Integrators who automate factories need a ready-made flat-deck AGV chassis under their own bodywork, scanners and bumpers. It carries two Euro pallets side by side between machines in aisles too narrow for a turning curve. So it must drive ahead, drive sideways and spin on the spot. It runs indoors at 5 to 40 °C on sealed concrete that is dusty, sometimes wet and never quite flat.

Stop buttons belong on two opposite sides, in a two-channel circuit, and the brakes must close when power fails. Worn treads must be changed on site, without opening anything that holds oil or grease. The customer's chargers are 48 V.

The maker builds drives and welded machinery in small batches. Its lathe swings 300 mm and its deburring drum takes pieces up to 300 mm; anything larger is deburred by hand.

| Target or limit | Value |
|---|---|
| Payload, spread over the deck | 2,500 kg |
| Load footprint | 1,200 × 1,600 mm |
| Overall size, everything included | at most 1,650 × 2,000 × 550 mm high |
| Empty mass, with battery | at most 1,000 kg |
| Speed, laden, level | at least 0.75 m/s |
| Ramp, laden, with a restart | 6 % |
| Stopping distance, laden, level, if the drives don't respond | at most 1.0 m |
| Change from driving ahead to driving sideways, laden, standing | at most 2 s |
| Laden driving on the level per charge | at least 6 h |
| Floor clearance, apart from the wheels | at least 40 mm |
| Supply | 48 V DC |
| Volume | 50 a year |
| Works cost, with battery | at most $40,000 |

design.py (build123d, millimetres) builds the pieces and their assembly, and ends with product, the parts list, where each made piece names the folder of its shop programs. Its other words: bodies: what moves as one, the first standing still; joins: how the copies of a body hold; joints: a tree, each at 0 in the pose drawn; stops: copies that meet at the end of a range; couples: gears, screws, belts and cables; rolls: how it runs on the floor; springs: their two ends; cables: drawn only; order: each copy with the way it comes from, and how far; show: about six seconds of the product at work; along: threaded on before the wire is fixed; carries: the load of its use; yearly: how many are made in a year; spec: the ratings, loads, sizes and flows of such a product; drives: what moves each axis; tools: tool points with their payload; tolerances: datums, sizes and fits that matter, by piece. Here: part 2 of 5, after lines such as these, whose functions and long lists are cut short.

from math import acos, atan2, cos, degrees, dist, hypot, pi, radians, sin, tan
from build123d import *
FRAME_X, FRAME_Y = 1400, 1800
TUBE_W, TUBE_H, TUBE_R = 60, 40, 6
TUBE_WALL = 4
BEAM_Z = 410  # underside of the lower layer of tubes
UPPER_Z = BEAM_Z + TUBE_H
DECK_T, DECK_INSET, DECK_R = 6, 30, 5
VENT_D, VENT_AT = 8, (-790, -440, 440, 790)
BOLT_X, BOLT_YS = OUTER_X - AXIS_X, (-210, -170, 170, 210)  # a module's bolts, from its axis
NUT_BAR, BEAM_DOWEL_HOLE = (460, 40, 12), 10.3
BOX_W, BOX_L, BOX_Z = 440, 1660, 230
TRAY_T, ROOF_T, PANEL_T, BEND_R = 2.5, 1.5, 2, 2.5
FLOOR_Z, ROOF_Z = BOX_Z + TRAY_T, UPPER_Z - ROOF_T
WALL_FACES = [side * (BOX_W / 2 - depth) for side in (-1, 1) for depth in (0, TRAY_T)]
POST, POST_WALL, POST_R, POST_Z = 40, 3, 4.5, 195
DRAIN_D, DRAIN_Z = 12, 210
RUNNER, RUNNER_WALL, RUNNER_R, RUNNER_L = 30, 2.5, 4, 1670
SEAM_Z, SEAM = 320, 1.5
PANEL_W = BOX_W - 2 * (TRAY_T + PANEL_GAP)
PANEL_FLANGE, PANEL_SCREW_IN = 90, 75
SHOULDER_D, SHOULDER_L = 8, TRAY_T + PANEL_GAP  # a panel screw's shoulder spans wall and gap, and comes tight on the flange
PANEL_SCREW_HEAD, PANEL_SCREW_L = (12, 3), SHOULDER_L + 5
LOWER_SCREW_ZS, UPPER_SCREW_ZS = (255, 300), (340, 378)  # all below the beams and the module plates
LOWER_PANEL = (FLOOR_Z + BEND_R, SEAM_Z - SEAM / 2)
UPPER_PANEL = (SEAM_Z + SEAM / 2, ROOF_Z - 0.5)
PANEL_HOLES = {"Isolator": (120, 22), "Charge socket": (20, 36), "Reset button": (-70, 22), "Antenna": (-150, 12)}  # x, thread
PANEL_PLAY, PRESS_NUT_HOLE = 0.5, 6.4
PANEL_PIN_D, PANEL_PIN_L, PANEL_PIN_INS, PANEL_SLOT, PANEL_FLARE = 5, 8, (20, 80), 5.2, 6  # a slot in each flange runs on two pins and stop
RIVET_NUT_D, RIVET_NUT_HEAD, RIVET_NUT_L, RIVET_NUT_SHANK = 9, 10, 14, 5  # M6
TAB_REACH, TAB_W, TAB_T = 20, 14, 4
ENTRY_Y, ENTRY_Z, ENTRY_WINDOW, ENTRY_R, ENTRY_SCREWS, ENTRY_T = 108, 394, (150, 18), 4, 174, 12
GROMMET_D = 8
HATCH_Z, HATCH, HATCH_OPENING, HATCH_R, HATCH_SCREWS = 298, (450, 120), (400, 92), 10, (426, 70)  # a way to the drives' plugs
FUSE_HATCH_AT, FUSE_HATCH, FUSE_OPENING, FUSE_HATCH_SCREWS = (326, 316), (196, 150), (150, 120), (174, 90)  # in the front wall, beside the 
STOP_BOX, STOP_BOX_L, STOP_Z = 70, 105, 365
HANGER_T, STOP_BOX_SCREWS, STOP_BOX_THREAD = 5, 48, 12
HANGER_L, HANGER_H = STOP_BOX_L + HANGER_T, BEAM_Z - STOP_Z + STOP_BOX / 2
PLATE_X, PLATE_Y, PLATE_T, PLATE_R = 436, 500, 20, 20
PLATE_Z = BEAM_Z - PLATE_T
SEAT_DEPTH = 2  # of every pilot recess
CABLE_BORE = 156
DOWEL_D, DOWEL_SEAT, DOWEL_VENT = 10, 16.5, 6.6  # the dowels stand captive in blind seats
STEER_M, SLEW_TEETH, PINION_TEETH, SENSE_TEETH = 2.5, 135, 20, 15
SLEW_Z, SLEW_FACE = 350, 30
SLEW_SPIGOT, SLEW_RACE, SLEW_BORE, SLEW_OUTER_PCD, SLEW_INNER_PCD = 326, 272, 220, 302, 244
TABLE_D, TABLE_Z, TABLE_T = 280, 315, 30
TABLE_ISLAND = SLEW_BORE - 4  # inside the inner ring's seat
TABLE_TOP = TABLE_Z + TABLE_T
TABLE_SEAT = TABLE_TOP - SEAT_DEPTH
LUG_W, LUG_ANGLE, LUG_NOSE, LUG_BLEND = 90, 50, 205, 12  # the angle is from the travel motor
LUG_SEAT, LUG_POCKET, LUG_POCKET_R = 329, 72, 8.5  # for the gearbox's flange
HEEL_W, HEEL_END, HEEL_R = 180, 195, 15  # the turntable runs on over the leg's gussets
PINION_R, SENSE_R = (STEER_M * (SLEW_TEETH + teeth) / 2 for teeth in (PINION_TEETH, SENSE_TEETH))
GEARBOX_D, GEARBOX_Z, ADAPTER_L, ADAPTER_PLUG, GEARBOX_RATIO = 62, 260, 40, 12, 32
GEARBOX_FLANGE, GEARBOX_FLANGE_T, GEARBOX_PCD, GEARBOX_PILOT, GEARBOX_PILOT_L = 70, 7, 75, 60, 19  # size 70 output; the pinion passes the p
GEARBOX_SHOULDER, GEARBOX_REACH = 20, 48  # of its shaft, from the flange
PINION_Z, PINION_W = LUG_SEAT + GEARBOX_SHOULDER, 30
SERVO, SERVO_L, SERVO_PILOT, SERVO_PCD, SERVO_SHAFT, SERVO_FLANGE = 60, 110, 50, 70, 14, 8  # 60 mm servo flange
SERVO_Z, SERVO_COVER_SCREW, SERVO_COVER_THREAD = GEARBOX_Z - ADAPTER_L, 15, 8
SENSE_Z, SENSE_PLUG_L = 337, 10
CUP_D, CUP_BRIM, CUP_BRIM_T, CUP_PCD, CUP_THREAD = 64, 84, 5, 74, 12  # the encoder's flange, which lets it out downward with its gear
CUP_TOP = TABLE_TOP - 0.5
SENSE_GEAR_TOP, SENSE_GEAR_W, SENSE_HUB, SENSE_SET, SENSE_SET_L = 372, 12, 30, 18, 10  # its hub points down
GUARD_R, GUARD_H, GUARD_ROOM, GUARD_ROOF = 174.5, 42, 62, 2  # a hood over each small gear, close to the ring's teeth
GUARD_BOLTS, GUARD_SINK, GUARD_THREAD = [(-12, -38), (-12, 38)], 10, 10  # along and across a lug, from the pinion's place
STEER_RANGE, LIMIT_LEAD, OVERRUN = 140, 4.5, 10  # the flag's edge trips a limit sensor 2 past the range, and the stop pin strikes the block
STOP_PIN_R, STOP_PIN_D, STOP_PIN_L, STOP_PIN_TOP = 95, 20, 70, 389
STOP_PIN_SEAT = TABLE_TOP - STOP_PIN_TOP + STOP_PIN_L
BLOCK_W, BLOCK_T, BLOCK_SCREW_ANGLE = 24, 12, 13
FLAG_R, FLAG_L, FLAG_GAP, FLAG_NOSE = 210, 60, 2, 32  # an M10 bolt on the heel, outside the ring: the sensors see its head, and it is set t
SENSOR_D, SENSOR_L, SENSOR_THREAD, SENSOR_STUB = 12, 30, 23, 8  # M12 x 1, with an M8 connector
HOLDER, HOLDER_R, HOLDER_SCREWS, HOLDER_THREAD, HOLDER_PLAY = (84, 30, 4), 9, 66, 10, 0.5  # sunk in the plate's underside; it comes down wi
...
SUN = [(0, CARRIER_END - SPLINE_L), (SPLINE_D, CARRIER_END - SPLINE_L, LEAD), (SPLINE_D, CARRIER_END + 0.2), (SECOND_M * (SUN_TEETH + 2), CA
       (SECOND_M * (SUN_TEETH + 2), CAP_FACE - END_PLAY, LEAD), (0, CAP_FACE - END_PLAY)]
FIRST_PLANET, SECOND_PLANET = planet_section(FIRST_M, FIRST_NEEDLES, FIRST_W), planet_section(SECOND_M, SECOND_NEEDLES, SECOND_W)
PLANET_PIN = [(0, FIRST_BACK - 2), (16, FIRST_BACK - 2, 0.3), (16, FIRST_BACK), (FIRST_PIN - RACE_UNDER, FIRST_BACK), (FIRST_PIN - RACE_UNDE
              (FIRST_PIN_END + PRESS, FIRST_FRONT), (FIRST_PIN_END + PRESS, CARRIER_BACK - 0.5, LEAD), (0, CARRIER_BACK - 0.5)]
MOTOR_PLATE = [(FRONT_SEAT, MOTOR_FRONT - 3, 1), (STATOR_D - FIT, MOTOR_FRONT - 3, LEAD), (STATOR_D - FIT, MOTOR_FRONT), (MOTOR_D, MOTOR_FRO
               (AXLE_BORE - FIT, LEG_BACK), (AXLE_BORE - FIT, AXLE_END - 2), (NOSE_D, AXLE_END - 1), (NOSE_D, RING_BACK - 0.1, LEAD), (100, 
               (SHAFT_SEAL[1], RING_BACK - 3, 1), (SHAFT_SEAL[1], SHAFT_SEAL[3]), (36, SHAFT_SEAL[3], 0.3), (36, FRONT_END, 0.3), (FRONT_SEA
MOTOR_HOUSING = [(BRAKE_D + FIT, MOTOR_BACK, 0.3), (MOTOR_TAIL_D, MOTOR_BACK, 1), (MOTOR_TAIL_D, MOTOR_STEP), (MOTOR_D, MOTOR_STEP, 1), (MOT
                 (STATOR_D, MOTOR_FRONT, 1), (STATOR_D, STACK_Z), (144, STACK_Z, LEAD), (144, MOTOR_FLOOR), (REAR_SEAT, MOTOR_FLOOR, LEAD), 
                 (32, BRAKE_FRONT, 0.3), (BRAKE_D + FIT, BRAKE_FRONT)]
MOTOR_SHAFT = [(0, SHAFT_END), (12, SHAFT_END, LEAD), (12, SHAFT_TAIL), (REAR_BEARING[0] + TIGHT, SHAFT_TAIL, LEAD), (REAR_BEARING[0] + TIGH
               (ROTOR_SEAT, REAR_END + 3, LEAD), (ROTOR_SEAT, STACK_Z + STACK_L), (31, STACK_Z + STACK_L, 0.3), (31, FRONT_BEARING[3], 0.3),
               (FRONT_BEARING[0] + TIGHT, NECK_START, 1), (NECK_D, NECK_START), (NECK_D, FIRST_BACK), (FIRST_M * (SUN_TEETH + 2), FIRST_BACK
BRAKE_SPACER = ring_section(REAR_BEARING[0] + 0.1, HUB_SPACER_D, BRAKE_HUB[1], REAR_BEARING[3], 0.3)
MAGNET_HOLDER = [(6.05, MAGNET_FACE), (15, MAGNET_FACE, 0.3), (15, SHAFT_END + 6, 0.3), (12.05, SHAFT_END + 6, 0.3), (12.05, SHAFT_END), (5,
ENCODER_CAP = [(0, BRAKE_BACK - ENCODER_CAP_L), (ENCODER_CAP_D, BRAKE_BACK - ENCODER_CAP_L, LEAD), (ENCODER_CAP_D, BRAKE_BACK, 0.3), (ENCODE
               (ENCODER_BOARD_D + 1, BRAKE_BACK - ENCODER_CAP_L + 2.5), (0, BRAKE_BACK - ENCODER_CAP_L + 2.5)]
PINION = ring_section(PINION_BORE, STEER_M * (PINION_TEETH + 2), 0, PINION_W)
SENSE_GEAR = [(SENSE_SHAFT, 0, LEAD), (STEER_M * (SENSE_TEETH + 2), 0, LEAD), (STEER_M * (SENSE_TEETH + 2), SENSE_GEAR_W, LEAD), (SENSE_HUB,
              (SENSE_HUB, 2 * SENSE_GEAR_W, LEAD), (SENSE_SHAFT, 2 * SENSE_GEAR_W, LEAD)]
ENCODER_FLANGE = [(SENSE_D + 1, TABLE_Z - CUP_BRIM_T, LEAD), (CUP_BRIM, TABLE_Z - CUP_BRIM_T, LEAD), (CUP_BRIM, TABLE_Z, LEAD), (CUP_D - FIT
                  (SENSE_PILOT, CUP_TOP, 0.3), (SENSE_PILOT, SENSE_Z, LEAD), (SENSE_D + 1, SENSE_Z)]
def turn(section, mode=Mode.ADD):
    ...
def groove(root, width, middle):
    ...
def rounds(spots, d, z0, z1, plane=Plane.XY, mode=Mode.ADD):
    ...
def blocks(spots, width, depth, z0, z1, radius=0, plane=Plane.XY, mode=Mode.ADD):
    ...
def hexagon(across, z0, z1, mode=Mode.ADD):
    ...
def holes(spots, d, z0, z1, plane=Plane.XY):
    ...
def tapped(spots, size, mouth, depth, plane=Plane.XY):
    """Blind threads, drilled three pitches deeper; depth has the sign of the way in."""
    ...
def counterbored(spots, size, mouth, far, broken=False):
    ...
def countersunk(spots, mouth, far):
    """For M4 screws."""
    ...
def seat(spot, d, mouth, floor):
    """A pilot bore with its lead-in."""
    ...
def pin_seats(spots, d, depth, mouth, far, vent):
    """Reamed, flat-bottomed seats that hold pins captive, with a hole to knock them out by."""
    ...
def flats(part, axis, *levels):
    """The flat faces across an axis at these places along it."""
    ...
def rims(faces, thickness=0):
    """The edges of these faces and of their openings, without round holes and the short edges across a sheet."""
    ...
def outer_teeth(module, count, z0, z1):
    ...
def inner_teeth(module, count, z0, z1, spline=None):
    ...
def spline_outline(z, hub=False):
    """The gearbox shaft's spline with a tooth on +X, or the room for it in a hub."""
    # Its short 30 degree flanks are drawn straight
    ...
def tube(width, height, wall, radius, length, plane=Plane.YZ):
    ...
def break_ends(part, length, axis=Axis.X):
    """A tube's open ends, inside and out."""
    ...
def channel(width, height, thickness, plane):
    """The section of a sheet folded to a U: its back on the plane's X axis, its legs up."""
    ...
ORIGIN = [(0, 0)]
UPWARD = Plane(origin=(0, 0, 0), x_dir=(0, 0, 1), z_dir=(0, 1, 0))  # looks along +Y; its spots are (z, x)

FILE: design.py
def make_cross_member():
    with BuildPart() as part:
        tube(TUBE_W, TUBE_H, TUBE_WALL, TUBE_R, FRAME_X - 2 * TUBE_W)
        holes(ORIGIN, VENT_D, 0, TUBE_W / 2, Plane.XZ)  # vents the welded hollow
    return part.part


def make_inner_beam():
    with BuildPart() as part:
        tube(TUBE_W, TUBE_H, TUBE_WALL, TUBE_R, FRAME_Y)
        break_ends(part, FRAME_Y)
        holes(BEAM_BOLTS, CLEAR[12], -TUBE_H / 2, 0)
        holes(BEAM_DOWELS, BEAM_DOWEL_HOLE, -TUBE_H / 2, 0)
    return part.part


def make_outer_beam():
    with BuildPart() as part:
        add(make_inner_beam())
        holes([(x, 0) for x in VENT_AT], VENT_D, -TUBE_W / 2, 0, Plane.XZ)
    return part.part


def make_deck_plate():
    with BuildPart() as part:
        blocks(ORIGIN, FRAME_X - 2 * DECK_INSET, FRAME_Y - 2 * DECK_INSET, 0, DECK_T, DECK_R)
        chamfer(rims(flats(part, Axis.Z, DECK_T)), BREAK)
    return part.part


def make_nut_bar():
    with BuildPart() as part:
        Box(*NUT_BAR)
        with Locations(*[(x, 0) for x in BOLT_YS]):
            Hole(12 / 2)
    return part.part


# ---------------------------------------------------------------- Box
def make_post():
    middle = (POST_Z + UPPER_Z) / 2
    with BuildPart() as part:
        tube(POST, POST, POST_WALL, POST_R, UPPER_Z - POST_Z, Plane.XY)
        break_ends(part, UPPER_Z - POST_Z, Axis.Z)
        holes([(0, DRAIN_Z - middle)], DRAIN_D, -POST / 2, POST / 2, Plane.YZ)
        with Locations(Plane.XZ.offset(POST / 2) * Pos(0, SEAM_Z - middle)):
            CounterSinkHole(RIVET_NUT_D / 2, RIVET_NUT_HEAD / 2, POST / 2, counter_sink_angle=90)
    return part.part


def make_runner():
    with BuildPart() as part:
        tube(RUNNER, RUNNER, RUNNER_WALL, RUNNER_R, RUNNER_L)
        break_ends(part, RUNNER_L)
    return part.part


def make_tray():
    with BuildPart() as part:
        extrude(channel(BOX_W, ROOF_Z - BOX_Z, TRAY_T, Plane.XZ), BOX_L / 2, both=True)
        across = (-BOX_W / 2, BOX_W / 2)
        blocks([(side * ENTRY_Y, ENTRY_Z - BOX_Z) for side in (-1, 1)], *ENTRY_WINDOW, *across, ENTRY_R, Plane.YZ, Mode.SUBTRACT)
        blocks([(0, HATCH_Z - BOX_Z)], *HATCH_OPENING, *across, HATCH_R, Plane.YZ, Mode.SUBTRACT)
        holes([(y, z - BOX_Z) for y, z in WALL_NUTS], PRESS_NUT_HOLE, *across, Plane.YZ)
        blocks([(FUSE_HATCH_AT[0], FUSE_HATCH_AT[1] - BOX_Z)], *FUSE_OPENING, 0, BOX_W / 2, HATCH_R, Plane.YZ, Mode.SUBTRACT)
        holes([(y, z - BOX_Z) for y, z in FUSE_HATCH_NUTS], PRESS_NUT_HOLE, 0, BOX_W / 2, Plane.YZ)
        holes([(y, z - BOX_Z) for y, z in PANEL_BOLTS], CLEAR[SHOULDER_D], *across, Plane.YZ)
        holes([(y, z - BOX_Z) for y, z in PANEL_PINS], PANEL_PIN_D, *across, Plane.YZ)
        holes([(0, ENTRY_Z - BOX_Z)], GROMMET_D, *across, Plane.YZ)
        holes(SLED_SCREWS, CLEAR[6], 0, TRAY_T)
        holes(GLIDE_BOLTS, CLEAR[5], 0, TRAY_T)
        holes(BATTERY_BOLTS, BATTERY_HOLE, 0, TRAY_T)
        chamfer(rims(flats(part, Axis.Y, -BOX_L / 2, BOX_L / 2) + flats(part, Axis.X, *WALL_FACES), TRAY_T), FINE_BREAK)
    return part.part


def make_roof():
    with BuildPart() as part:
        blocks(ORIGIN, BOX_W, BOX_L, 0, ROOF_T)
        chamfer(rims(flats(part, Axis.Z, ROOF_T)) + rims(flats(part, Axis.Z, 0)).filter_by(Axis.X), FINE_BREAK)
    return part.part


def make_hatch_cover():
    with BuildPart() as part:
        blocks(ORIGIN, *HATCH, 0, PANEL_T, HATCH_R)
        holes(HATCH_HOLES, CLEAR[5], 0, PANEL_T)
        chamfer(rims(flats(part, Axis.Z, 0, PANEL_T)), FINE_BREAK)
    return part.part


def make_fuse_cover():
    with BuildPart() as part:
        blocks(ORIGIN, *FUSE_HATCH, 0, PANEL_T, HATCH_R)
        holes(FUSE_HATCH_HOLES, CLEAR[5], 0, PANEL_T)
    return part.part


def panel_slot():
    """From the outer pin's place along +X to its flared mouth at the flange's edge."""
    length, half = PANEL_FLANGE - PANEL_PIN_INS[0], PANEL_SLOT / 2
    with BuildSketch() as sketch:
        SlotCenterPoint((length / 2, 0), (length, 0), PANEL_SLOT)
        Polygon((length - PANEL_FLARE, -half), (length, -half - PANEL_FLARE / 2), (length, half + PANEL_FLARE / 2), (length - PANEL_FLARE, half), align=None)
    return sketch.sketch


def end_panel(low, high, screw_zs, openings=()):
    """Its outer face lies on y = 0, and its flanges reach toward +Y."""
    half = (high - low) / 2
    with BuildPart() as part:
        extrude(channel(PANEL_W, PANEL_FLANGE, PANEL_T, Plane.XY), half, both=True)
        holes([(PANEL_SCREW_IN, z - low - half) for z in screw_zs], PRESS_NUT_HOLE, -PANEL_W / 2, PANEL_W / 2, Plane.YZ)
        with BuildSketch(Plane.YZ):
            with Locations((PANEL_PIN_INS[0], sum(screw_zs) / 2 - low - half)):
                add(panel_slot())
        extrude(amount=PANEL_W / 2, both=True, mode=Mode.SUBTRACT)
        for x, d in openings:
            holes([(-x, 0)], d + PANEL_PLAY, -PANEL_T, 0, Plane.XZ)
        chamfer(rims(flats(part, Axis.Z, -half, half) + flats(part, Axis.Y, PANEL_FLANGE), PANEL_T), FINE_BREAK)
    return part.part


def make_lower_panel():
    return end_panel(*LOWER_PANEL, LOWER_SCREW_ZS)


def make_upper_panel():
    return end_panel(*UPPER_PANEL, UPPER_SCREW_ZS)


def make_switch_panel():
    return end_panel(*UPPER_PANEL, UPPER_SCREW_ZS, PANEL_HOLES.values())


def make_clamp_tab():
    with BuildPart() as part:
        with BuildSketch():
            SlotCenterPoint(((TAB_REACH - 5) / 2, 0), (TAB_REACH, 0), TAB_W)
            Circle(CLEAR[6] / 2, mode=Mode.SUBTRACT)
        extrude(amount=TAB_T)
    return part.part


def make_stop_hanger():
    """Its top lies on z = 0 and starts at the frame's edge, x = 0."""
    with BuildPart() as part:
        with BuildSketch(Plane.XZ) as section:
            Rectangle(HANGER_L, HANGER_H, align=(Align.MIN, Align.MAX))
            with Locations((0, -HANGER_T)):
                Rectangle(STOP_BOX_L, HANGER_H, align=(Align.MIN, Align.MAX), mode=Mode.SUBTRACT)
            for corner, radius in (((HANGER_L, 0), 2 * HANGER_T), ((STOP_BOX_L, -HANGER_T), HANGER_T)):
                fillet(section.vertices().sort_by_distance(corner)[0], radius)
        extrude(amount=STOP_BOX / 2, both=True)
        holes([(side * STOP_BOX_SCREWS / 2, STOP_Z - BEAM_Z) for side in (-1, 1)], CLEAR[5], STOP_BOX_L, HANGER_L, Plane.YZ)
        holes([(0, STOP_Z - BEAM_Z)], GROMMET_D, STOP_BOX_L, HANGER_L, Plane.YZ)
    return part.part


def make_cable_tray():
    """Upside down: the cables lie on z = 0."""
    (inner, outer), ends = DUCT_X, [side * (DUCT_L - WING_L) / 2 for side in (-1, 1)]
    with BuildPart() as part:
        extrude(channel(outer - inner, DUCT_LIP, DUCT_T, Plane.XZ.shift_origin(((inner + outer) / 2, 0, 0))), DUCT_L / 2, both=True)
        blocks([(outer, y) for y in ends], 2 * (BEND_R + DUCT_T + WING_RELIEF), WING_L + 2 * WING_RELIEF, 0, DUCT_LIP, mode=Mode.SUBTRACT)
        blocks([((COMB_AT[0] + WING_X) / 2, y) for y in ends], WING_X - COMB_AT[0], WING_L, 0, DUCT_T, HATCH_R)
        holes(DUCT_BOLTS, CLEAR[6], 0, DUCT_T)
        holes(COMB_BOLTS, CLEAR[5], 0, DUCT_T)
        chamfer(rims(flats(part, Axis.Y, -DUCT_L / 2, DUCT_L / 2) + flats(part, Axis.Z, DUCT_LIP), DUCT_T), FINE_BREAK)
    return part.part


def comb_outline():
    with BuildSketch() as sketch:
        Rectangle(*COMB[:2], align=(Align.CENTER, Align.MIN))
        for d, lane in LANES.values():
            with Locations((lane, 0)):
                SlotOverall(2 * (d - CLAMP_SQUEEZE), d, rotation=90, mode=Mode.SUBTRACT)
    return sketch.sketch


def make_cable_comb():
    """It stands on y = 0."""
    with BuildPart() as part:
        extrude(comb_outline(), COMB[2] / 2, both=True)
        holes([(0, x) for x, _ in COMB_HOLES], 5, 0, COMB[1], UPWARD)
    return part.part


def make_equipment_plate():
    with BuildPart() as part:
        blocks([(0, sum(SLED_Y) / 2)], SLED_W, SLED_Y[1] - SLED_Y[0], 0, SLED_T, 8)
        for size, spots in SLED_THREADS.items():
            holes(spots, size, 0, SLED_T)
    return part.part


def glide_room():
    """The battery's way over the front rail, from the lead-in to the stop."""
    side, start, stop, inner = BATTERY[0] / 2 + GLIDE_PLAY, GLIDE_Y[0], BATTERY_Y + BATTERY[1] / 2, GLIDE_X[0] - 30
    mouth = side + GLIDE_FLARE[0]
    with BuildSketch() as sketch:
        Polygon((inner, start - 20), (mouth, start - 20), (mouth, start), (side, start + GLIDE_FLARE[1]), (side, stop), (inner, stop), align=None)
        fillet([v for v in sketch.vertices() if not start - 1 < v.Y < stop - 1], 9)
    return sketch.sketch


def make_battery_rail_front():
    with BuildPart() as part:
        blocks([(sum(GLIDE_X) / 2, sum(GLIDE_Y) / 2)], GLIDE_X[1] - GLIDE_X[0], GLIDE_Y[1] - GLIDE_Y[0], 0, GLIDE_H)
        with BuildSketch(Plane.XY.offset(GLIDE_T)):
            add(glide_room())
        extrude(amount=GLIDE_H, mode=Mode.SUBTRACT)
        holes(GLIDE_BOLTS, 5, 0, GLIDE_T)
        holes(BATTERY_BOLTS, BATTERY_HOLE, 0, GLIDE_T)
    return part.part


def make_battery_rail_rear():
    with BuildPart() as part:
        add(make_battery_rail_front())
        mirror(about=Plane.YZ, mode=Mode.REPLACE)
    return part.part


def make_dock_bracket():
    """Its foot lies on z = 0 and runs along +X to the upright."""
    upright, window = (BRACKET_L - BRACKET_T, BRACKET_L), [size + 2 * DOCK_FLOAT for size in DOCK_BODY[:2]]
    with BuildPart() as part:
        with BuildSketch(Plane.XZ) as section:
            Rectangle(BRACKET_L, DOCK_H, align=(Align.MIN, Align.MIN))
            with Locations((0, BRACKET_T)):
                Rectangle(upright[0], DOCK_H, align=(Align.MIN, Align.MIN), mode=Mode.SUBTRACT)
            for corner, radius in (((BRACKET_L, 0), 2 * BRACKET_T), ((upright[0], BRACKET_T), BRACKET_T)):
                fillet(section.vertices().sort_by_distance(corner)[0], radius)
        extrude(amount=BRACKET_W / 2, both=True)
        blocks([(0, DOCK_H)], *BRACKET_HEAD, *upright, BRACKET_T, Plane.YZ)
        blocks([(0, DOCK_H)], *window, *upright, 3, Plane.YZ, Mode.SUBTRACT)
        holes([(y, DOCK_H) for y, _ in DOCK_BOLTS], 5, *upright, Plane.YZ)
        holes(BRACKET_HOLES, CLEAR[5], 0, BRACKET_T)
    return part.part


def lead_post_outline():
    with BuildSketch() as sketch:
        RectangleRounded(*LEAD_POST[:2], 5, align=(Align.CENTER, Align.MIN))
        Rectangle(*LEAD_FOOT, align=(Align.CENTER, Align.MIN))
        for x, d in POLES.values():
            with Locations((x, LEAD_H)):
                Circle(d / 2, mode=Mode.SUBTRACT)
    return sketch.sketch


def make_lead_post():
    """It stands on y = 0; the leads are threaded through it before their lugs go on."""
    with BuildPart() as part:
        extrude(lead_post_outline(), LEAD_POST[2] / 2, both=True)
        holes([(0, x) for x, _ in LEAD_POST_HOLES], CLEAR[5], 0, LEAD_FOOT[1], UPWARD)
    return part.part


def make_control_board():
    with BuildPart() as part:
        blocks(ORIGIN, *BOARD, 0, BOARD_T)
        holes(BOARD_HOLES, 3.2, 0, BOARD_T)
    return part.part


# ---------------------------------------------------------------- Steering: about the steering axis, the wheel's cover toward -Y
def plate_outline():
    with BuildSketch() as sketch:
        RectangleRounded(PLATE_X, PLATE_Y, PLATE_R)
        Circle(CABLE_BORE / 2, mode=Mode.SUBTRACT)
        with Locations(*SENSORS):
            SlotOverall(*SENSOR_WINDOW, mode=Mode.SUBTRACT)
    return sketch.sketch


def holder_pockets():
    with BuildSketch() as sketch:
        with Locations(*SENSORS):
            RectangleRounded(HOLDER[0] + HOLDER_PLAY, HOLDER[1] + HOLDER_PLAY, HOLDER_R)
    return sketch.sketch


def make_module_plate():
    with BuildPart() as part:
        extrude(plate_outline(), PLATE_T)
        seat((0, 0), SLEW_SPIGOT, 0, SEAT_DEPTH)
        seat((0, 0), CABLE_BORE, PLATE_T, 0)
        counterbored(FRAME_BOLTS, 12, 0, PLATE_T, broken=True)
        pin_seats(FRAME_DOWELS, DOWEL_D, DOWEL_SEAT - 0.5, PLATE_T, 0, DOWEL_VENT)
        for spots, d in ((SLEW_OUTER_BOLTS, CLEAR[10]), (BLOCK_BOLTS, CLEAR[8]), (CLAMP_BOLTS + PAN_BOLTS + DUCT_THREADS, 6)):
            holes(spots, d, 0, PLATE_T)
        extrude(holder_pockets(), HOLDER[2], mode=Mode.SUBTRACT)
        holes(HOLDER_BOLTS, 4, 0, HOLDER[2] + HOLDER_THREAD)
        holes(HOLDER_BOLTS, 4 - PITCH[4], 0, PLATE_T)
        chamfer(rims(flats(part, Axis.Z, 0, PLATE_T)), BREAK)
    return part.part


def make_sensor_holder():
    """The sensor is locked in it on the bench, flush with the face on z = 0."""
    with BuildPart() as part:
        blocks(ORIGIN, *HOLDER[:2], 0, HOLDER[2], HOLDER_R)
        holes(ORIGIN, SENSOR_D, 0, HOLDER[2])
        countersunk(HOLDER_HOLES, 0, HOLDER[2])
    return part.part


def make_stop_block():
    """A sector that the stop pin meets at either end, just past the limit sensors."""
    half = 180 - STEER_RANGE - OVERRUN - degrees(atan2(STOP_PIN_D / 2, STOP_PIN_R))
    with BuildPart() as part:
        with BuildSketch():
            Circle(STOP_PIN_R + BLOCK_W / 2)
            Circle(STOP_PIN_R - BLOCK_W / 2, mode=Mode.SUBTRACT)
            Polygon((0, 0), polar(2 * STOP_PIN_R, 90 - half), polar(2 * STOP_PIN_R, 90 + half), align=None, mode=Mode.INTERSECT)
        extrude(amount=BLOCK_T)
        holes(BLOCK_BOLTS, 8, 0, BLOCK_T)
    return part.part


def clamp_outline():
    with BuildSketch() as sketch:
        Rectangle(*CLAMP[:2], align=(Align.CENTER, Align.MIN))
        for d, lane in LANES.values():
            with Locations((lane, -CLAMP_SQUEEZE / 2)):
                Circle(d / 2, mode=Mode.SUBTRACT)
    return sketch.sketch


def make_cable_clamp():
    """One of two like halves, split at y = 0."""
    with BuildPart() as part:
        extrude(clamp_outline(), CLAMP[2] / 2, both=True)
        holes([(0, x - CLAMP_AT[0]) for x, _ in CLAMP_BOLTS], CLEAR[6], 0, CLAMP[1], UPWARD)
    return part.part

def make_clamp_strap():
    """Spreads the screws' force over the cable clamp."""
    with BuildPart() as part:
        blocks(ORIGIN, CLAMP[0], CLAMP[2], 0, STRAP_T, 2)
        holes([(x - CLAMP_AT[0], 0) for x, _ in CLAMP_BOLTS], CLEAR[6], 0, STRAP_T)
    return part.part


def make_loop_pan():
    """The cables come in through the gate and along the +X wall, where a saddle holds them to the chain's end."""
    outside, floor = PAN + 2 * PAN_T, PAN - 2 * BEND_R
    with BuildPart() as part:
        blocks(ORIGIN, floor, floor, 0, PAN_T, 5)
        for plane in (Plane.XZ, Plane.YZ):
            extrude(channel(outside, PAN_TOP - PAN_Z, PAN_T, plane), PAN_FLANGE / 2, both=True)
        blocks([(PAN_GATE + PAN / 2, (floor + PAN) / 2)], PAN, PAN, 0, PAN_TOP - PAN_Z, mode=Mode.SUBTRACT)
        holes(ORIGIN, CABLE_BORE, 0, PAN_T)
        holes(PAN_BOLTS, CLEAR[6], 0, PAN_T)
        holes([(SADDLE_L / 2 + y, RIB_Z - PAN_Z) for y, _ in SADDLE_BOLTS], CLEAR[4], 0, outside / 2, Plane.YZ)
    return part.part


def make_cable_drum():
    """Its shelf carries on the pan's floor; the saddle's pad looks along -Y, and the door along +Y."""
    bore, shelf, top, r = DRUM_D - 2 * DRUM_WALL, SHELF_Z - TABLE_TOP, DRUM_TOP - TABLE_TOP, DRUM_D / 2
    with BuildPart() as part:
        turn([(DRUM_PCD / 2, 0), (DRUM_D, 0, LEAD), (DRUM_D, shelf - SHELF_T - (DRUM_SHELF - DRUM_D) / 2), (DRUM_SHELF, shelf - SHELF_T), (DRUM_SHELF, shelf, SHELF_RAMP), (DRUM_D, shelf),
              (DRUM_D, top, LEAD), (bore, top, LEAD), (bore, DRUM_FLOOR), (DRUM_PCD / 2, DRUM_FLOOR)])
        with BuildSketch(Plane.XY.offset(shelf)):
            Polygon((0, 0), polar(DRUM_D, 180 + DRUM_GATE), (0, -DRUM_D), align=None)
        extrude(amount=top - shelf, mode=Mode.SUBTRACT)
        with BuildSketch(Plane.YZ):
            Polygon((DRUM_PAD - r, top), (-r, top), (-r, shelf - DRUM_PAD), (DRUM_PAD - r, shelf), align=None)
        extrude(amount=SADDLE_L / 2, both=True)
        with BuildSketch(Plane.XY.offset(DRUM_FLOOR)):
            Polygon((0, 0), polar(DRUM_D, 90 - DRUM_DOOR[0] / 2), polar(DRUM_D, 90 + DRUM_DOOR[0] / 2), align=None)
        extrude(amount=DRUM_DOOR[1], mode=Mode.SUBTRACT)
        holes([(RIB_Z - TABLE_TOP, x) for x, _ in SADDLE_BOLTS], INSERT_D, -r, INSERT_L + 1 - r, UPWARD)
        holes(DRUM_BOLTS, LIMITER_D + 0.2, 0, DRUM_FLOOR)
    return part.part


def make_pan_saddle():
    """Its rib stands on the chain's strip at z = 0 and parts the power cables from the others; they run along X."""
    with BuildPart() as part:
        blocks([(0, BAND_MID - RIB_Z)], SADDLE_L, BAND_H, 0, SADDLE_T)
        fillet(part.edges().filter_by(Axis.Y).group_by(Axis.Z)[-1], SADDLE_R)
        for name, (d, _) in BAND.items():
            blocks([(0, BAND_Z[name] - RIB_Z)], SADDLE_L, d, 0, d - CLAMP_SQUEEZE, mode=Mode.SUBTRACT)
        holes(SADDLE_BOLTS, CLEAR[4], 0, SADDLE_T)
    return part.part


def make_drum_saddle():
    """Its screws are sunk, as the chain winds over them."""
    with BuildPart() as part:
        add(make_pan_saddle())
        counterbored(SADDLE_BOLTS, 4, SADDLE_T, 0)
    return part.part


def loop_frames(angle, steps):
    """Even steps along the chain's strip at this steering angle, clockwise from the pan's saddle to the drum's: X ahead, Y outward."""
    # It is drawn as an even spiral of its length
    pad = (DRUM_D + STRIP_T) / 2
    outer, inner, skew = PAN / 2 - SADDLE_T - STRIP_T / 2, hypot(SADDLE_L / 2, pad), atan2(SADDLE_L / 2, pad)
    wrap = radians(LOOP_WRAP - angle) - skew
    shares = [i / LINKS for i in range(LINKS + 1)]
    radii = [inner + (outer - inner) * cos(pi * t / 2) ** 2 + inner * tan(skew) * wrap * (1 - t) * t ** 6 for t in shares]
    swell = 2 * (LOOP_L / wrap - sum(radii) / len(radii))
    line = Edge.make_spline([polar(r + swell * sin(pi * t) ** 2, -degrees(wrap * t)) for r, t in zip(radii, shares)], [(0, -1), polar(1, 180 + angle)], scale=False)
    return [Location(Plane(line @ (i / steps), x_dir=line % (i / steps), z_dir=(0, 0, 1))) for i in range(steps + 1)]


def make_chain_link():
    """A lug on its middle web is staked through the strip, which lies along y = 0."""
    with BuildPart() as part:
        with BuildSketch(Plane.YZ):
            with Locations((STRIP_T, BAND_MID)):
                Rectangle(LINK_T, BAND_H + 2 * LINK_FOOT, align=(Align.MIN, Align.CENTER))
                Rectangle(LINK_ROOM, BAND_H, align=(Align.MIN, Align.CENTER), mode=Mode.SUBTRACT)
            with Locations((STRIP_T, RIB_Z)):
                Rectangle(LINK_T, LINK_WEB, align=(Align.MIN, Align.CENTER))
        extrude(amount=LINK_L / 2, both=True)
        blocks(ORIGIN, LINK_LUG, 2 * STRIP_T, RIB_Z - LINK_WEB / 2, RIB_Z + LINK_WEB / 2)
    return part.part


def make_loop_chain(corner):
    """As it lies in this corner's module; the strip's flat ends take the saddles' screws."""
    angle, foot = CORNERS[corner][2], BAND_MID - STRIP_H / 2
    frames = loop_frames(angle, LINKS + 1)
    ends = [frames[0] * Pos(-SADDLE_L / 2, 0), frames[-1] * Pos(SADDLE_L / 2, 0)]
    spot = lambda frame, x, y: (frame * Pos(x, y)).position
    with BuildPart() as part:
        with BuildSketch(Plane.XY.offset(foot)):
            with BuildLine():
                for y in (-STRIP_T / 2, STRIP_T / 2):
                    Spline([spot(frame, 0, y) for frame in frames], tangents=[end.x_axis.direction for end in ends], tangent_scalars=(1, 1))
                for frame, x in ((frames[0], -SADDLE_L), (frames[-1], SADDLE_L)):
                    Polyline(spot(frame, 0, -STRIP_T / 2), spot(frame, x, -STRIP_T / 2), spot(frame, x, STRIP_T / 2), spot(frame, 0, STRIP_T / 2))
            make_face()
            with Locations(ends[0] * Pos(0, -CHAIN_END_T / 2)):
                Rectangle(CHAIN_END_L, CHAIN_END_T + STRIP_T)
        extrude(amount=STRIP_H, dir=(0, 0, 1))
        for end, d in zip(ends, (4, CLEAR[4])):
            holes([(RIB_Z, x) for x, _ in SADDLE_BOLTS], d, -CHAIN_END_T - STRIP_T, STRIP_T, Plane(end * UPWARD.location))
        link = make_chain_link()
        with Locations(*frames[1:-1]):
            add(link)
    return part.part


def grip_outline():
    """Each cable is laid in through a slit."""
    with BuildSketch() as sketch:
        SlotOverall(SLOT_L + GRIP_PRESS, SLOT_W + GRIP_PRESS)
        for d, lane in BAND.values():
            with Locations((lane, 0)):
                Circle((d - GRIP_SQUEEZE) / 2, mode=Mode.SUBTRACT)
                Rectangle(GRIP_SLIT, SLOT_W, align=(Align.CENTER, Align.MAX), mode=Mode.SUBTRACT)
    return sketch.sketch


def make_cable_grip():
    """Turned over for the other hand."""
    with BuildPart() as part:
        extrude(grip_outline(), GRIP_T / 2, both=True)
    return part.part


def guard_outline():
    with BuildSketch() as sketch:
        with Locations((SENSE_R / 2 - PINION_R, 0)):
            SlotCenterToCenter(SENSE_R, LUG_W)
        with Locations((-PINION_R, 0)):
            Circle(GUARD_R, mode=Mode.SUBTRACT)
    return sketch.sketch


def guard_room():
    with BuildSketch() as sketch:
        SlotCenterPoint((-GUARD_ROOM / 4, 0), (0, 0), GUARD_ROOM)
    return sketch.sketch


def make_gear_guard():
    """About the pinion's axis, open toward the ring; the same shape covers the encoder's gear."""
    with BuildPart() as part:
        extrude(guard_outline(), GUARD_H)
        extrude(guard_room(), GUARD_H - GUARD_ROOF, mode=Mode.SUBTRACT)
        holes(GUARD_BOLTS, CLEAR[4], 0, GUARD_H)
        holes(GUARD_BOLTS, COUNTERBORE[4][0], GUARD_H - GUARD_SINK, GUARD_H)
    return part.part


def table_outline():
    with BuildSketch() as sketch:
        Circle(TABLE_D / 2)
        RectangleRounded(HEEL_W, HEEL_END, HEEL_R, align=(Align.CENTER, Align.MIN))
        SlotCenterPoint((0, FLAG_R / 2), (0, FLAG_R), FLAG_NOSE)
        for reach, angle in ((LUG_NOSE, 90 + LUG_ANGLE), (SENSE_R, 90 - LUG_ANGLE)):
            with Locations(polar(reach / 2, angle)):
                SlotCenterToCenter(reach, LUG_W, rotation=angle)
        on_disc = lambda v: abs(hypot(v.X, v.Y) - TABLE_D / 2) < 0.01 and v.Y > 1
        on_heel = lambda v: abs(abs(v.X) - HEEL_W / 2) < 0.01 and v.Y < HEEL_END - HEEL_R - 1
        at_nose = lambda v: dist((abs(v.X), v.Y), (FLAG_NOSE / 2, HEEL_END)) < 0.01
        fillet([v for v in sketch.vertices() if on_disc(v) or on_heel(v) or at_nose(v)], LUG_BLEND)
    return sketch.sketch


def lug_pocket(hand=1):
    with BuildSketch() as sketch:
        with Locations((hand * PINION_AT[0], PINION_AT[1])):
            RectangleRounded(LUG_POCKET, LUG_POCKET, LUG_POCKET_R, rotation=hand * LUG_ANGLE)
    return sketch.sketch


def make_turntable_left():
    pocket = LUG_SEAT - TABLE_Z
    with BuildPart() as part:
        extrude(table_outline(), TABLE_T)
        seat((0, 0), SLEW_RACE, TABLE_T, TABLE_T - SEAT_DEPTH)
        rounds(ORIGIN, TABLE_ISLAND, TABLE_T - SEAT_DEPTH, TABLE_T)
        counterbored(SLEW_INNER_BOLTS, 10, 0, TABLE_T, broken=True)
        counterbored(LEG_BOLTS, 12, TABLE_T, 0)
        holes(GUSSET_BOLTS, CLEAR[12], 0, TABLE_T)
        holes([(0, FLAG_R)], 10, 0, TABLE_T)
        holes(LEG_DOWELS, DOWEL_D + SLIP, 0, DOWEL_SEAT)
        tapped(LUG_BOLTS, 4, TABLE_T, -GUARD_THREAD)
        holes(DRUM_BOLTS, 6, TABLE_T - DRUM_THREAD, TABLE_T)
        holes(DRUM_BOLTS, 6 - PITCH[6], 0, TABLE_T)
        pin_seats([(0, -STOP_PIN_R)], STOP_PIN_D, STOP_PIN_SEAT - 0.5, TABLE_T, 0, DOWEL_VENT)
        with BuildSketch():
            with Locations((0, SLOT_Y)):
                SlotOverall(SLOT_L, SLOT_W)
        extrude(amount=TABLE_T, mode=Mode.SUBTRACT)
        extrude(lug_pocket(), pocket, mode=Mode.SUBTRACT)
        seat(PINION_AT, GEARBOX_PILOT, pocket, TABLE_T)
        holes(GEARBOX_BOLTS, 5, pocket, TABLE_T)
        seat(SENSE_AT, CUP_D, 0, TABLE_T)
        tapped(CUP_BOLTS, 4, 0, CUP_THREAD)
        chamfer(rims(flats(part, Axis.Z, 0, TABLE_T)), BREAK)
    return part.part


def make_turntable_right():
    with BuildPart() as part:
        add(make_turntable_left())
        mirror(about=Plane.YZ, mode=Mode.REPLACE)
    return part.part


def make_pinion():
    with BuildPart() as part:
        turn(PINION)
        outer_teeth(STEER_M, PINION_TEETH, 0, PINION_W)
        extrude(spline_outline(0, hub=True), PINION_W, dir=(0, 0, 1), mode=Mode.SUBTRACT)
    return part.part


def make_encoder_gear():
    with BuildPart() as part:
        turn(SENSE_GEAR)
        outer_teeth(STEER_M, SENSE_TEETH, 0, SENSE_GEAR_W)
        holes([(0, SENSE_SET)], 4, 0, SENSE_HUB / 2, Plane.YZ)
    return part.part


def make_encoder_flange():
    with BuildPart() as part:
        turn(ENCODER_FLANGE)
        counterbored(SENSE_BOLTS, 4, CUP_TOP, SENSE_Z)
        holes(CUP_HOLES, CLEAR[4], TABLE_Z - CUP_BRIM_T, TABLE_Z)
    return part.part


# ---------------------------------------------------------------- Wheel and hub reducer: about the wheel's axis, +Y up
def leg_outline(top=LEG_TOP):
    corner = (LEG_W / 2, top)
    touch = degrees(atan2(top, LEG_W / 2) - acos(LEG_R / hypot(*corner)))
    with BuildSketch() as sketch:
        with BuildLine():
            Polyline(polar(LEG_R, touch), corner, (-LEG_W / 2, top), polar(LEG_R, 180 - touch))
            ThreePointArc(polar(LEG_R, 180 - touch), (0, -LEG_R), polar(LEG_R, touch))
        make_face()
    return sketch.sketch


def make_leg():
    with BuildPart() as part:
        with BuildSketch(Plane.XY.offset(LEG_BACK)):
            add(leg_outline())
        extrude(amount=LEG_T)
        chamfer(rims(flats(part, Axis.Z, LEG_BACK, LEG_FACE)).filter_by(Axis.X, reverse=True), BREAK)
        seat((0, 0), AXLE_D, LEG_FACE, AXLE_END)
        seat((0, 0), AXLE_BORE, LEG_BACK, LEG_FACE)
        counterbored(AXLE_BOLTS, 8, LEG_BACK, LEG_FACE)
        holes(MOTOR_BOLTS, 8, LEG_BACK, LEG_FACE)
        tapped([(LEG_MID, x) for x in LEG_SCREW_XS], 12, LEG_TOP, -LEG_THREAD, UPWARD)
        holes([(LEG_MID, x) for x in LEG_DOWEL_XS], DOWEL_D, LEG_TOP, LEG_TOP - LEG_DOWEL_DEPTH, UPWARD)
    return part.part


def gusset_outline(top=0):
    with BuildSketch() as sketch:
        Polygon((0, -GUSSET_ROOT), (GUSSET_L, -GUSSET_TIP), (GUSSET_L, top), (0, top), align=None)
        fillet(sketch.vertices().sort_by_distance((GUSSET_L, -GUSSET_TIP))[0], 8)
    return sketch.sketch


def make_gusset():
    """Cut from the leg's plate; its root lies on x = 0, and its top on y = 0."""
    with BuildPart() as part:
        extrude(gusset_outline(), LEG_T / 2, both=True)
        tapped([(0, GUSSET_SCREW)], 12, 0, -GUSSET_THREAD, UPWARD)
    return part.part


def make_axle():
    with BuildPart() as part:
        turn(AXLE)
        holes(SECOND_PINS, PLANET_POCKET, WEB_FACE, CAP_FACE)
        pin_seats(SECOND_PINS, PIN_SEAT, PIN_DEPTH, WEB_FACE, AXLE_WEB, PIN_VENT)
        holes(RETURN_HOLES, RETURN_D, AXLE_WEB, WEB_FACE)
        tapped(CAP_BOLTS, 10, CAP_FACE, -CAP_THREAD)
        holes(CAP_BOLTS, 10 - PITCH[10], AXLE_WEB, CAP_FACE)
        tapped(AXLE_BOLTS, 8, AXLE_END, AXLE_THREAD)
    return part.part


def make_axle_cap():
    with BuildPart() as part:
        turn(AXLE_CAP)
        groove(*NUT_RELIEF)
        pin_seats(SECOND_PINS, SECOND_PIN + SLIP, PIN_DEPTH, CAP_FACE, CAP_FACE + CAP_T, PIN_VENT)
        counterbored(CAP_BOLTS, 10, CAP_FACE + CAP_T, CAP_FACE)
        holes(ORIGIN, NIPPLE_ROOM, NIPPLE_SEAT, NUT_FACE + NUT_W)
        holes(ORIGIN, 6, NIPPLE_SEAT - NIPPLE_THREAD, NIPPLE_SEAT)
        holes(ORIGIN, GREASE_BORE, CAP_FACE, NIPPLE_SEAT)
    return part.part


def make_rim():
    with BuildPart() as part:
        turn(RIM)
        tapped(DISC_BOLTS, 6, RIM_FACE, -RIM_THREAD)
        tapped(KEEPER_BOLTS, 4, RIM_FACE, -KEEPER_THREAD)
    return part.part


def make_tyre_band():
    with BuildPart() as part:
        turn(TYRE_BAND)
        holes(DISC_BOLTS, CLEAR[6], WHEEL_W / 2, DISC_FLANGE)
        holes(JACK_HOLES, 6, WHEEL_W / 2, DISC_FLANGE)
    return part.part


def make_tread():
    half = WHEEL_W / 2 - LEAD
    with BuildPart() as part:
        with BuildSketch(Plane.XZ) as section:
            Polygon((RIM_D / 2, -half), (WHEEL_D / 2, TREAD_LEAN - half), (WHEEL_D / 2, half - TREAD_LEAN), (RIM_D / 2, half), align=None)
            fillet(section.vertices().group_by(Axis.X)[-1], TREAD_R)
        revolve(axis=Axis.Z)
    return part.part


def make_hub_disc():
    with BuildPart() as part:
        turn(HUB_DISC)
        groove(*DISC_ORING[:3])
        holes(DISC_BOLTS, CLEAR[6], RIM_FACE, WHEEL_W / 2)
        holes(DISC_JACKS, 6, RIM_FACE, WHEEL_W / 2)
        countersunk(KEEPER_BOLTS, WHEEL_W / 2, RIM_FACE)
        tapped(COVER_BOLTS, 6, DISC_FACE, -COVER_THREAD)
        tapped(WHEEL_RING_BOLTS, 8, DISC_BACK, WHEEL_RING_THREAD)
    return part.part


def make_hub_cover():
    with BuildPart() as part:
        turn(HUB_COVER)
        bore, width, depth, _ = COVER_ORING
        turn([(bore, DISC_FACE), (bore + 2 * width, DISC_FACE), (bore + 2 * width, DISC_FACE + depth), (bore, DISC_FACE + depth)], Mode.SUBTRACT)
        holes(COVER_BOLTS, CLEAR[6], DISC_FACE, COVER_FLANGE)
        holes(PLUGS, 6, COVER_ROOM, COVER_TOP)
    return part.part


def make_wheel_ring():
    with BuildPart() as part:
        turn(WHEEL_RING)
        counterbored(WHEEL_RING_BOLTS, 8, WHEEL_RING[0][1], DISC_BACK)
        inner_teeth(SECOND_M, RING_TEETH, WEB_FACE, DISC_BACK)
    return part.part


def make_fixed_ring():
    with BuildPart() as part:
        turn(FIXED_RING)
        inner_teeth(FIRST_M, RING_TEETH, RING_BACK, RING_FRONT)
    return part.part


def make_first_planet():
    with BuildPart() as part:
        turn(FIRST_PLANET)
        outer_teeth(FIRST_M, PLANET_TEETH, -FIRST_W / 2, FIRST_W / 2)
    return part.part


def make_second_planet():
    with BuildPart() as part:
        turn(SECOND_PLANET)
        outer_teeth(SECOND_M, PLANET_TEETH, -SECOND_W / 2, SECOND_W / 2)
    return part.part


def make_planet_pin():
    with BuildPart() as part:
        turn(PLANET_PIN)
    return part.part


def make_carrier():
    with BuildPart() as part:
        turn(CARRIER)
        groove(*SNAP_GROOVE)
        holes(FIRST_PINS, FIRST_PIN_END, FIRST_FRONT, CARRIER_BACK)
        inner_teeth(SECOND_M, SUN_TEETH, FIRST_FRONT, CARRIER_END, SPLINE_ROOM)  # the spline for the sun's stub teeth
    return part.part


def make_snap_ring():
    with BuildPart() as part:
        with BuildSketch():
            Circle(SNAP_ROOT / 2 + SNAP_WALL)
            Circle(SNAP_ROOT / 2, mode=Mode.SUBTRACT)
            Rectangle(SNAP_ROOT, SNAP_GAP, align=(Align.MIN, Align.CENTER), mode=Mode.SUBTRACT)
        extrude(amount=SNAP_T)
    return part.part


def make_sun():
    """Its teeth run on, turned down, as the spline in the carrier."""
    with BuildPart() as part:
        turn(SUN)
        outer_teeth(SECOND_M, SUN_TEETH, CARRIER_END - SPLINE_L, CAP_FACE)
        holes(ORIGIN, GREASE_BORE, CARRIER_END - SPLINE_L, CAP_FACE)
    return part.part


# ---------------------------------------------------------------- Travel motor
def make_motor_plate():
    with BuildPart() as part:
        turn(MOTOR_PLATE)
        groove(*PLATE_ORING[:3])
        holes(MOTOR_BOLTS, CLEAR[8], MOTOR_FRONT, LEG_BACK)
        countersunk(MOTOR_PLATE_BOLTS, LEG_BACK, MOTOR_FRONT)
    return part.part

def make_motor_housing():
    with BuildPart() as part:
        turn(MOTOR_HOUSING)
        for sizes in MOTOR_GROOVES:
            groove(*sizes)
        lips = part.edges().filter_by(GeomType.CIRCLE).filter_by(lambda edge: abs(edge.radius - MOTOR_TAIL_D / 2) < 0.01).sort_by(Axis.Z)
        chamfer(lips[1:-1], FINE_BREAK)
        holes(MOTOR_BOLTS, CLEAR[8], MOTOR_STEP, MOTOR_FRONT)
        tapped(MOTOR_PLATE_BOLTS, 4, MOTOR_FRONT, -MOTOR_PLATE_THREAD)
        holes(BRAKE_BOLTS, 6, MOTOR_BACK, MOTOR_FLOOR)
        blocks([(0, SOCKET_FLAT + 5)], MOTOR_D, 10, MOTOR_STEP, MOTOR_FRONT, mode=Mode.SUBTRACT)
        with BuildSketch(UPWARD):
            with Locations((TAIL_AT, 0)):
                SlotOverall(*TAIL_SLOT, rotation=90)
        extrude(amount=SOCKET_FLAT, mode=Mode.SUBTRACT)
        tapped([(SOCKET_AT + y, x) for x, y in SOCKET_BOLTS], 4, SOCKET_FLAT, -SOCKET_THREAD, UPWARD)
    return part.part


def keyway(width, length, middle, shaft, depth):
    """A DIN 6885 keyway on the +X side of a shaft."""
    with BuildSketch(Plane.YZ.offset(shaft / 2 - depth)) as sketch:
        with Locations((0, middle)):
            SlotOverall(length, width, rotation=90)
    extrude(sketch.sketch, depth + 1, mode=Mode.SUBTRACT)


def make_motor_shaft():
    """The first sun is cut on its end."""
    with BuildPart() as part:
        turn(MOTOR_SHAFT)
        turn([(0, SHAFT_END), (3.2, SHAFT_END), (0, SHAFT_END + 2.8)], Mode.SUBTRACT)  # centre hole
        outer_teeth(FIRST_M, SUN_TEETH, FIRST_BACK, FIRST_FRONT)
        keyway(BRAKE_KEY, BRAKE_KEY_L, BRAKE_KEY_AT, REAR_BEARING[0], BRAKE_KEY_DEPTH)
        groove(*CIRCLIP_GROOVE)
    return part.part


def make_brake_spacer():
    with BuildPart() as part:
        turn(BRAKE_SPACER)
    return part.part


def make_magnet_holder():
    with BuildPart() as part:
        turn(MAGNET_HOLDER)
    return part.part


def make_encoder_cap():
    with BuildPart() as part:
        turn(ENCODER_CAP)
        holes(ENCODER_CAP_BOLTS, CLEAR[3], BRAKE_BACK - ENCODER_CAP_L, BRAKE_BACK)
        blocks([(0, SIGNAL_FLAT + 5)], ENCODER_CAP_D, 10, BRAKE_BACK - ENCODER_CAP_L, BRAKE_BACK, mode=Mode.SUBTRACT)
        holes([(SIGNAL_AT, 0)], SIGNAL_D, 0, SIGNAL_FLAT, UPWARD)
    return part.part


def make_encoder_board():
    with BuildPart() as part:
        rounds(ORIGIN, ENCODER_BOARD_D, 0, BOARD_T)
        holes(ENCODER_BOARD_BOLTS, 3.2, 0, BOARD_T)
    return part.part


# ---------------------------------------------------------------- Bought: fasteners, bearings, seals
def make_cap_screw(size, length):
    with BuildPart() as part:
        turn([(0, -length), (size, -length, min(0.12 * size, 0.6)), (size, 0), (HEAD[size], 0), (HEAD[size], size, size / 10), (0, size)])
        hexagon(KEY_AF[size], 0.45 * size, size, Mode.SUBTRACT)
    return part.part


def make_button_screw(size, length):
    (head, key), high = {3: (5.7, 2), 4: (7.6, 2.5), 5: (9.5, 3), 6: (10.5, 4)}[size], 0.55 * size
    with BuildPart() as part:
        with BuildSketch(Plane.XZ):
            with BuildLine():
                Polyline((0.4 * size, high), (0, high), (0, -length), (size / 2 - 0.6, -length), (size / 2, 0.6 - length), (size / 2, 0), (head / 2, 0), (head / 2, 0.15 * high))
                RadiusArc((0.4 * size, high), (head / 2, 0.15 * high), size)
            make_face()
        revolve(axis=Axis.Z)
        hexagon(key, 0.4 * high, high, Mode.SUBTRACT)
    return part.part


def make_panel_screw():
    """A low-head shoulder screw, M5."""
    head, high = PANEL_SCREW_HEAD
    with BuildPart() as part:
        turn([(0, -PANEL_SCREW_L), (5, -PANEL_SCREW_L, LEAD), (5, -SHOULDER_L), (SHOULDER_D, -SHOULDER_L), (SHOULDER_D, 0), (head, 0), (head, high, 1), (0, high)])
        hexagon(3, 0, high, Mode.SUBTRACT)
    return part.part


def make_sunk_screw(length):
    """M4, its top on z = 0."""
    with BuildPart() as part:
        turn([(0, -length), (4, -length, 0.4), (4, (4 - SUNK_HEAD) / 2), (SUNK_HEAD, 0), (0, 0)])
        hexagon(2.5, -1.8, 0, Mode.SUBTRACT)
    return part.part


def make_flag_bolt():
    with BuildPart() as part:
        turn([(0, -FLAG_L), (10, -FLAG_L, 0.6), (10, 0), (0, 0)])
        hexagon(HEX_AF, 0, HEX_HEAD)
    return part.part


def make_circlip():
    with BuildPart() as part:
        with BuildSketch():
            with Locations((-0.5, 0)):
                Circle(CIRCLIP_ROOT / 2 + 2.1)
            with Locations((CIRCLIP_ROOT / 2, 0)):
                RectangleRounded(8, 10, 2)
                Rectangle(10, 2, mode=Mode.SUBTRACT)
            with Locations(*[(CIRCLIP_ROOT / 2 + 2, side * 3) for side in (-1, 1)]):
                Circle(1, mode=Mode.SUBTRACT)
            Circle(CIRCLIP_ROOT / 2, mode=Mode.SUBTRACT)
        extrude(amount=CIRCLIP_T)
    return part.part


def make_press_nut():
    """Its shank is clinched into the sheet below z = 0."""
    with BuildPart() as part:
        turn([(5, -0.9), (PRESS_NUT_HOLE, -0.9), (PRESS_NUT_HOLE, 0), (8.7, 0), (8.7, 2), (5, 2)])
    return part.part


def make_panel_pin():
    """Its head is clinched flush into the sheet's face at z = 0."""
    with BuildPart() as part:
        turn([(0, -PANEL_PIN_L), (PANEL_PIN_D, -PANEL_PIN_L, LEAD), (PANEL_PIN_D, -TRAY_T), (PANEL_PIN_D + 2 * PRESS, -TRAY_T + LEAD), (PANEL_PIN_D + 2 * PRESS, 0), (0, 0)])
    return part.part


def make_limiter():
    top = DRUM_FLOOR + LIMITER_HEAD_T
    with BuildPart() as part:
        turn([(CLEAR[6], 0), (LIMITER_D, 0, 0.3), (LIMITER_D, DRUM_FLOOR), (LIMITER_HEAD, DRUM_FLOOR), (LIMITER_HEAD, top), (CLEAR[6], top)])
    return part.part


def make_insert():
    with BuildPart() as part:
        turn([(4, -INSERT_L), (INSERT_D, -INSERT_L), (INSERT_D, 0), (4, 0)])
    return part.part


def make_rivet_nut():
    """M6, knurled, its small head flush at z = 0."""
    body = RIVET_NUT_D + PRESS  # the bulge that setting raises behind the wall is left out
    with BuildPart() as part:
        turn([(6, -RIVET_NUT_L), (body, -RIVET_NUT_L, LEAD), (body, (body - RIVET_NUT_HEAD) / 2), (RIVET_NUT_HEAD, 0), (CLEAR[6], 0), (CLEAR[6], -RIVET_NUT_SHANK), (6, -RIVET_NUT_SHANK)])
    return part.part


def make_set_screw(size, length):
    with BuildPart() as part:
        turn([(0, -length), (size, -length, 0.12 * size), (size, 0), (0, 0)])
        hexagon(size / 2, -0.4 * length, 0, Mode.SUBTRACT)
    return part.part


def make_dowel(d, length, chamfer=1):
    with BuildPart() as part:
        turn([(0, 0), (d, 0, chamfer), (d, length, chamfer), (0, length)])
    return part.part


def make_sleeve(bore, outside, length, chamfer=0.1):
    with BuildPart() as part:
        turn(ring_section(bore, outside, 0, length, chamfer))
    return part.part


def make_key(width, length):
    """DIN 6885 A, along Z, its floor on x = 0."""
    with BuildPart() as part:
        with BuildSketch(Plane.YZ):
            SlotOverall(length, width, rotation=90)
        extrude(amount=width)
    return part.part


def make_inner_ring(bore, outside, width, _):
    race = round(bore + 0.32 * (outside - bore))
    with BuildPart() as part:
        turn([(bore, 0, LEAD), (race, 0), (race, width), (bore, width, LEAD)])
    return part.part


def make_outer_ring(bore, outside, width, _):
    # Balls, cage and any seals are one body with the outer ring
    race, lip = round(bore + 0.32 * (outside - bore)) + 0.5, outside - round(0.3 * (outside - bore))
    with BuildPart() as part:
        turn([(race, 0.3), (lip, 0.3), (lip, 0), (outside, 0, LEAD), (outside, width, LEAD), (lip, width), (lip, width - 0.3), (race, width - 0.3)])
    return part.part


def make_lip_seal(bore, outside, width, _):
    """Its open side looks along +Z."""
    with BuildPart() as part:
        turn([(bore + 2, 0), (outside + RUBBER_PRESS, 0, LEAD), (outside + RUBBER_PRESS, width, LEAD), (outside - 4, width), (outside - 4, 2), (bore + 5, 2), (bore + 5, width - 1), (bore + 2, width - 1), (bore - 0.4, width - 2.5), (bore + 2, 2)])
    return part.part


def make_o_ring(root, _, middle, cord):
    with BuildPart() as part:
        Torus((root + cord) / 2, cord / 2)
    return part.part


def make_lock_nut():
    with BuildPart() as part:
        turn([(OUTER_BEARING[0], 0), (61, 0), (70, 2.5), (70, NUT_W, LEAD), (OUTER_BEARING[0], NUT_W)])
        with PolarLocations(35, 4):
            Box(5, 6, 2 * NUT_W, mode=Mode.SUBTRACT)
    return part.part


def make_grease_nipple():
    # DIN 3405 A, funnel type; its ball and spring are left out
    with BuildPart() as part:
        turn([(0, -6), (6, -6, LEAD), (6, 0), (0, 0)])
        hexagon(7, 0, NIPPLE_SINK)
        turn([(0, -6), (2, -6), (2, 1), (6, NIPPLE_SINK), (0, NIPPLE_SINK)], Mode.SUBTRACT)
    return part.part


def make_grommet():
    with BuildPart() as part:
        turn([(6, -6), (GROMMET_D + RUBBER_PRESS, -6, 0.3), (GROMMET_D + RUBBER_PRESS, 0), (11, 0), (11, 2, LEAD), (6, 2)])
    return part.part


# ---------------------------------------------------------------- Bought: steering
def make_slewing_outer():
    # The balls and the lip seals between the two rings are left out
    top = PLATE_Z + SEAT_DEPTH - SLEW_Z
    with BuildPart() as part:
        turn([(SLEW_RACE + 1, 0), (STEER_M * (SLEW_TEETH + 2), 0), (STEER_M * (SLEW_TEETH + 2), SLEW_FACE), (SLEW_SPIGOT - FIT, SLEW_FACE), (SLEW_SPIGOT - FIT, top, LEAD), (SLEW_RACE + 1, top)])
        outer_teeth(STEER_M, SLEW_TEETH, 0, SLEW_FACE)
        tapped(SLEW_OUTER_BOLTS, 10, top, -22)
    return part.part


def make_slewing_inner():
    with BuildPart() as part:
        turn(ring_section(SLEW_BORE, SLEW_RACE - FIT, 0, PLATE_Z - 3 - TABLE_SEAT))
        tapped(SLEW_INNER_BOLTS, 10, 0, 22)
    return part.part


COUPLING_D, COUPLING_L, OUTPUT_D = 30, 30, 20
GEARBOX_FACE = LUG_SEAT - SERVO_Z  # heights in the gearbox are from the servo's flange
OUTPUT_TOP = GEARBOX_FACE + GEARBOX_REACH


def make_gearbox_housing():
    nose = GEARBOX_FACE + GEARBOX_PILOT_L
    with BuildPart() as part:
        turn([(0, ADAPTER_L), (GEARBOX_D - 4, ADAPTER_L), (GEARBOX_D, ADAPTER_L + 2), (GEARBOX_D, GEARBOX_FACE), (GEARBOX_PILOT - FIT, GEARBOX_FACE), (GEARBOX_PILOT - FIT, nose, LEAD), (0, nose)])
        blocks(ORIGIN, GEARBOX_FLANGE, GEARBOX_FLANGE, GEARBOX_FACE - GEARBOX_FLANGE_T, GEARBOX_FACE, 8)
        holes(GEARBOX_HOLES, CLEAR[5], GEARBOX_FACE - GEARBOX_FLANGE_T, GEARBOX_FACE)
        holes(ORIGIN, OUTPUT_D + 0.2, ADAPTER_L, nose)
    return part.part


def make_gearbox_adapter():
    """The coupling's clamp screw is reached through the plug in its side."""
    with BuildPart() as part:
        blocks(ORIGIN, SERVO, SERVO, 0, ADAPTER_L, 4)
        holes(ORIGIN, SERVO_PILOT, 0, 3.5)
        holes(ORIGIN, COUPLING_D + 0.2, 0, COUPLING_L + 5)
        holes(ORIGIN, OUTPUT_D + 0.2, 0, ADAPTER_L)
        holes(SERVO_BOLTS, 5, 0, 12)
        holes(SERVO_BOLTS, 5 - PITCH[5], 0, ADAPTER_L)
        holes([(0, ADAPTER_PLUG)], 6, -SERVO / 2, 0, Plane.YZ)
    return part.part


def make_gearbox_input():
    with BuildPart() as part:
        turn([(SERVO_SHAFT, 4, LEAD), (COUPLING_D, 4), (COUPLING_D, COUPLING_L + 4.5), (0, COUPLING_L + 4.5), (0, COUPLING_L + 1), (SERVO_SHAFT, COUPLING_L + 1)])
    return part.part


def make_gearbox_output():
    shoulder = GEARBOX_FACE + GEARBOX_SHOULDER
    with BuildPart() as part:
        rounds(ORIGIN, OUTPUT_D, COUPLING_L + 5, shoulder)
        extrude(spline_outline(shoulder), OUTPUT_TOP - shoulder, dir=(0, 0, 1))
        tapped(ORIGIN, 5, OUTPUT_TOP, -12)
    return part.part
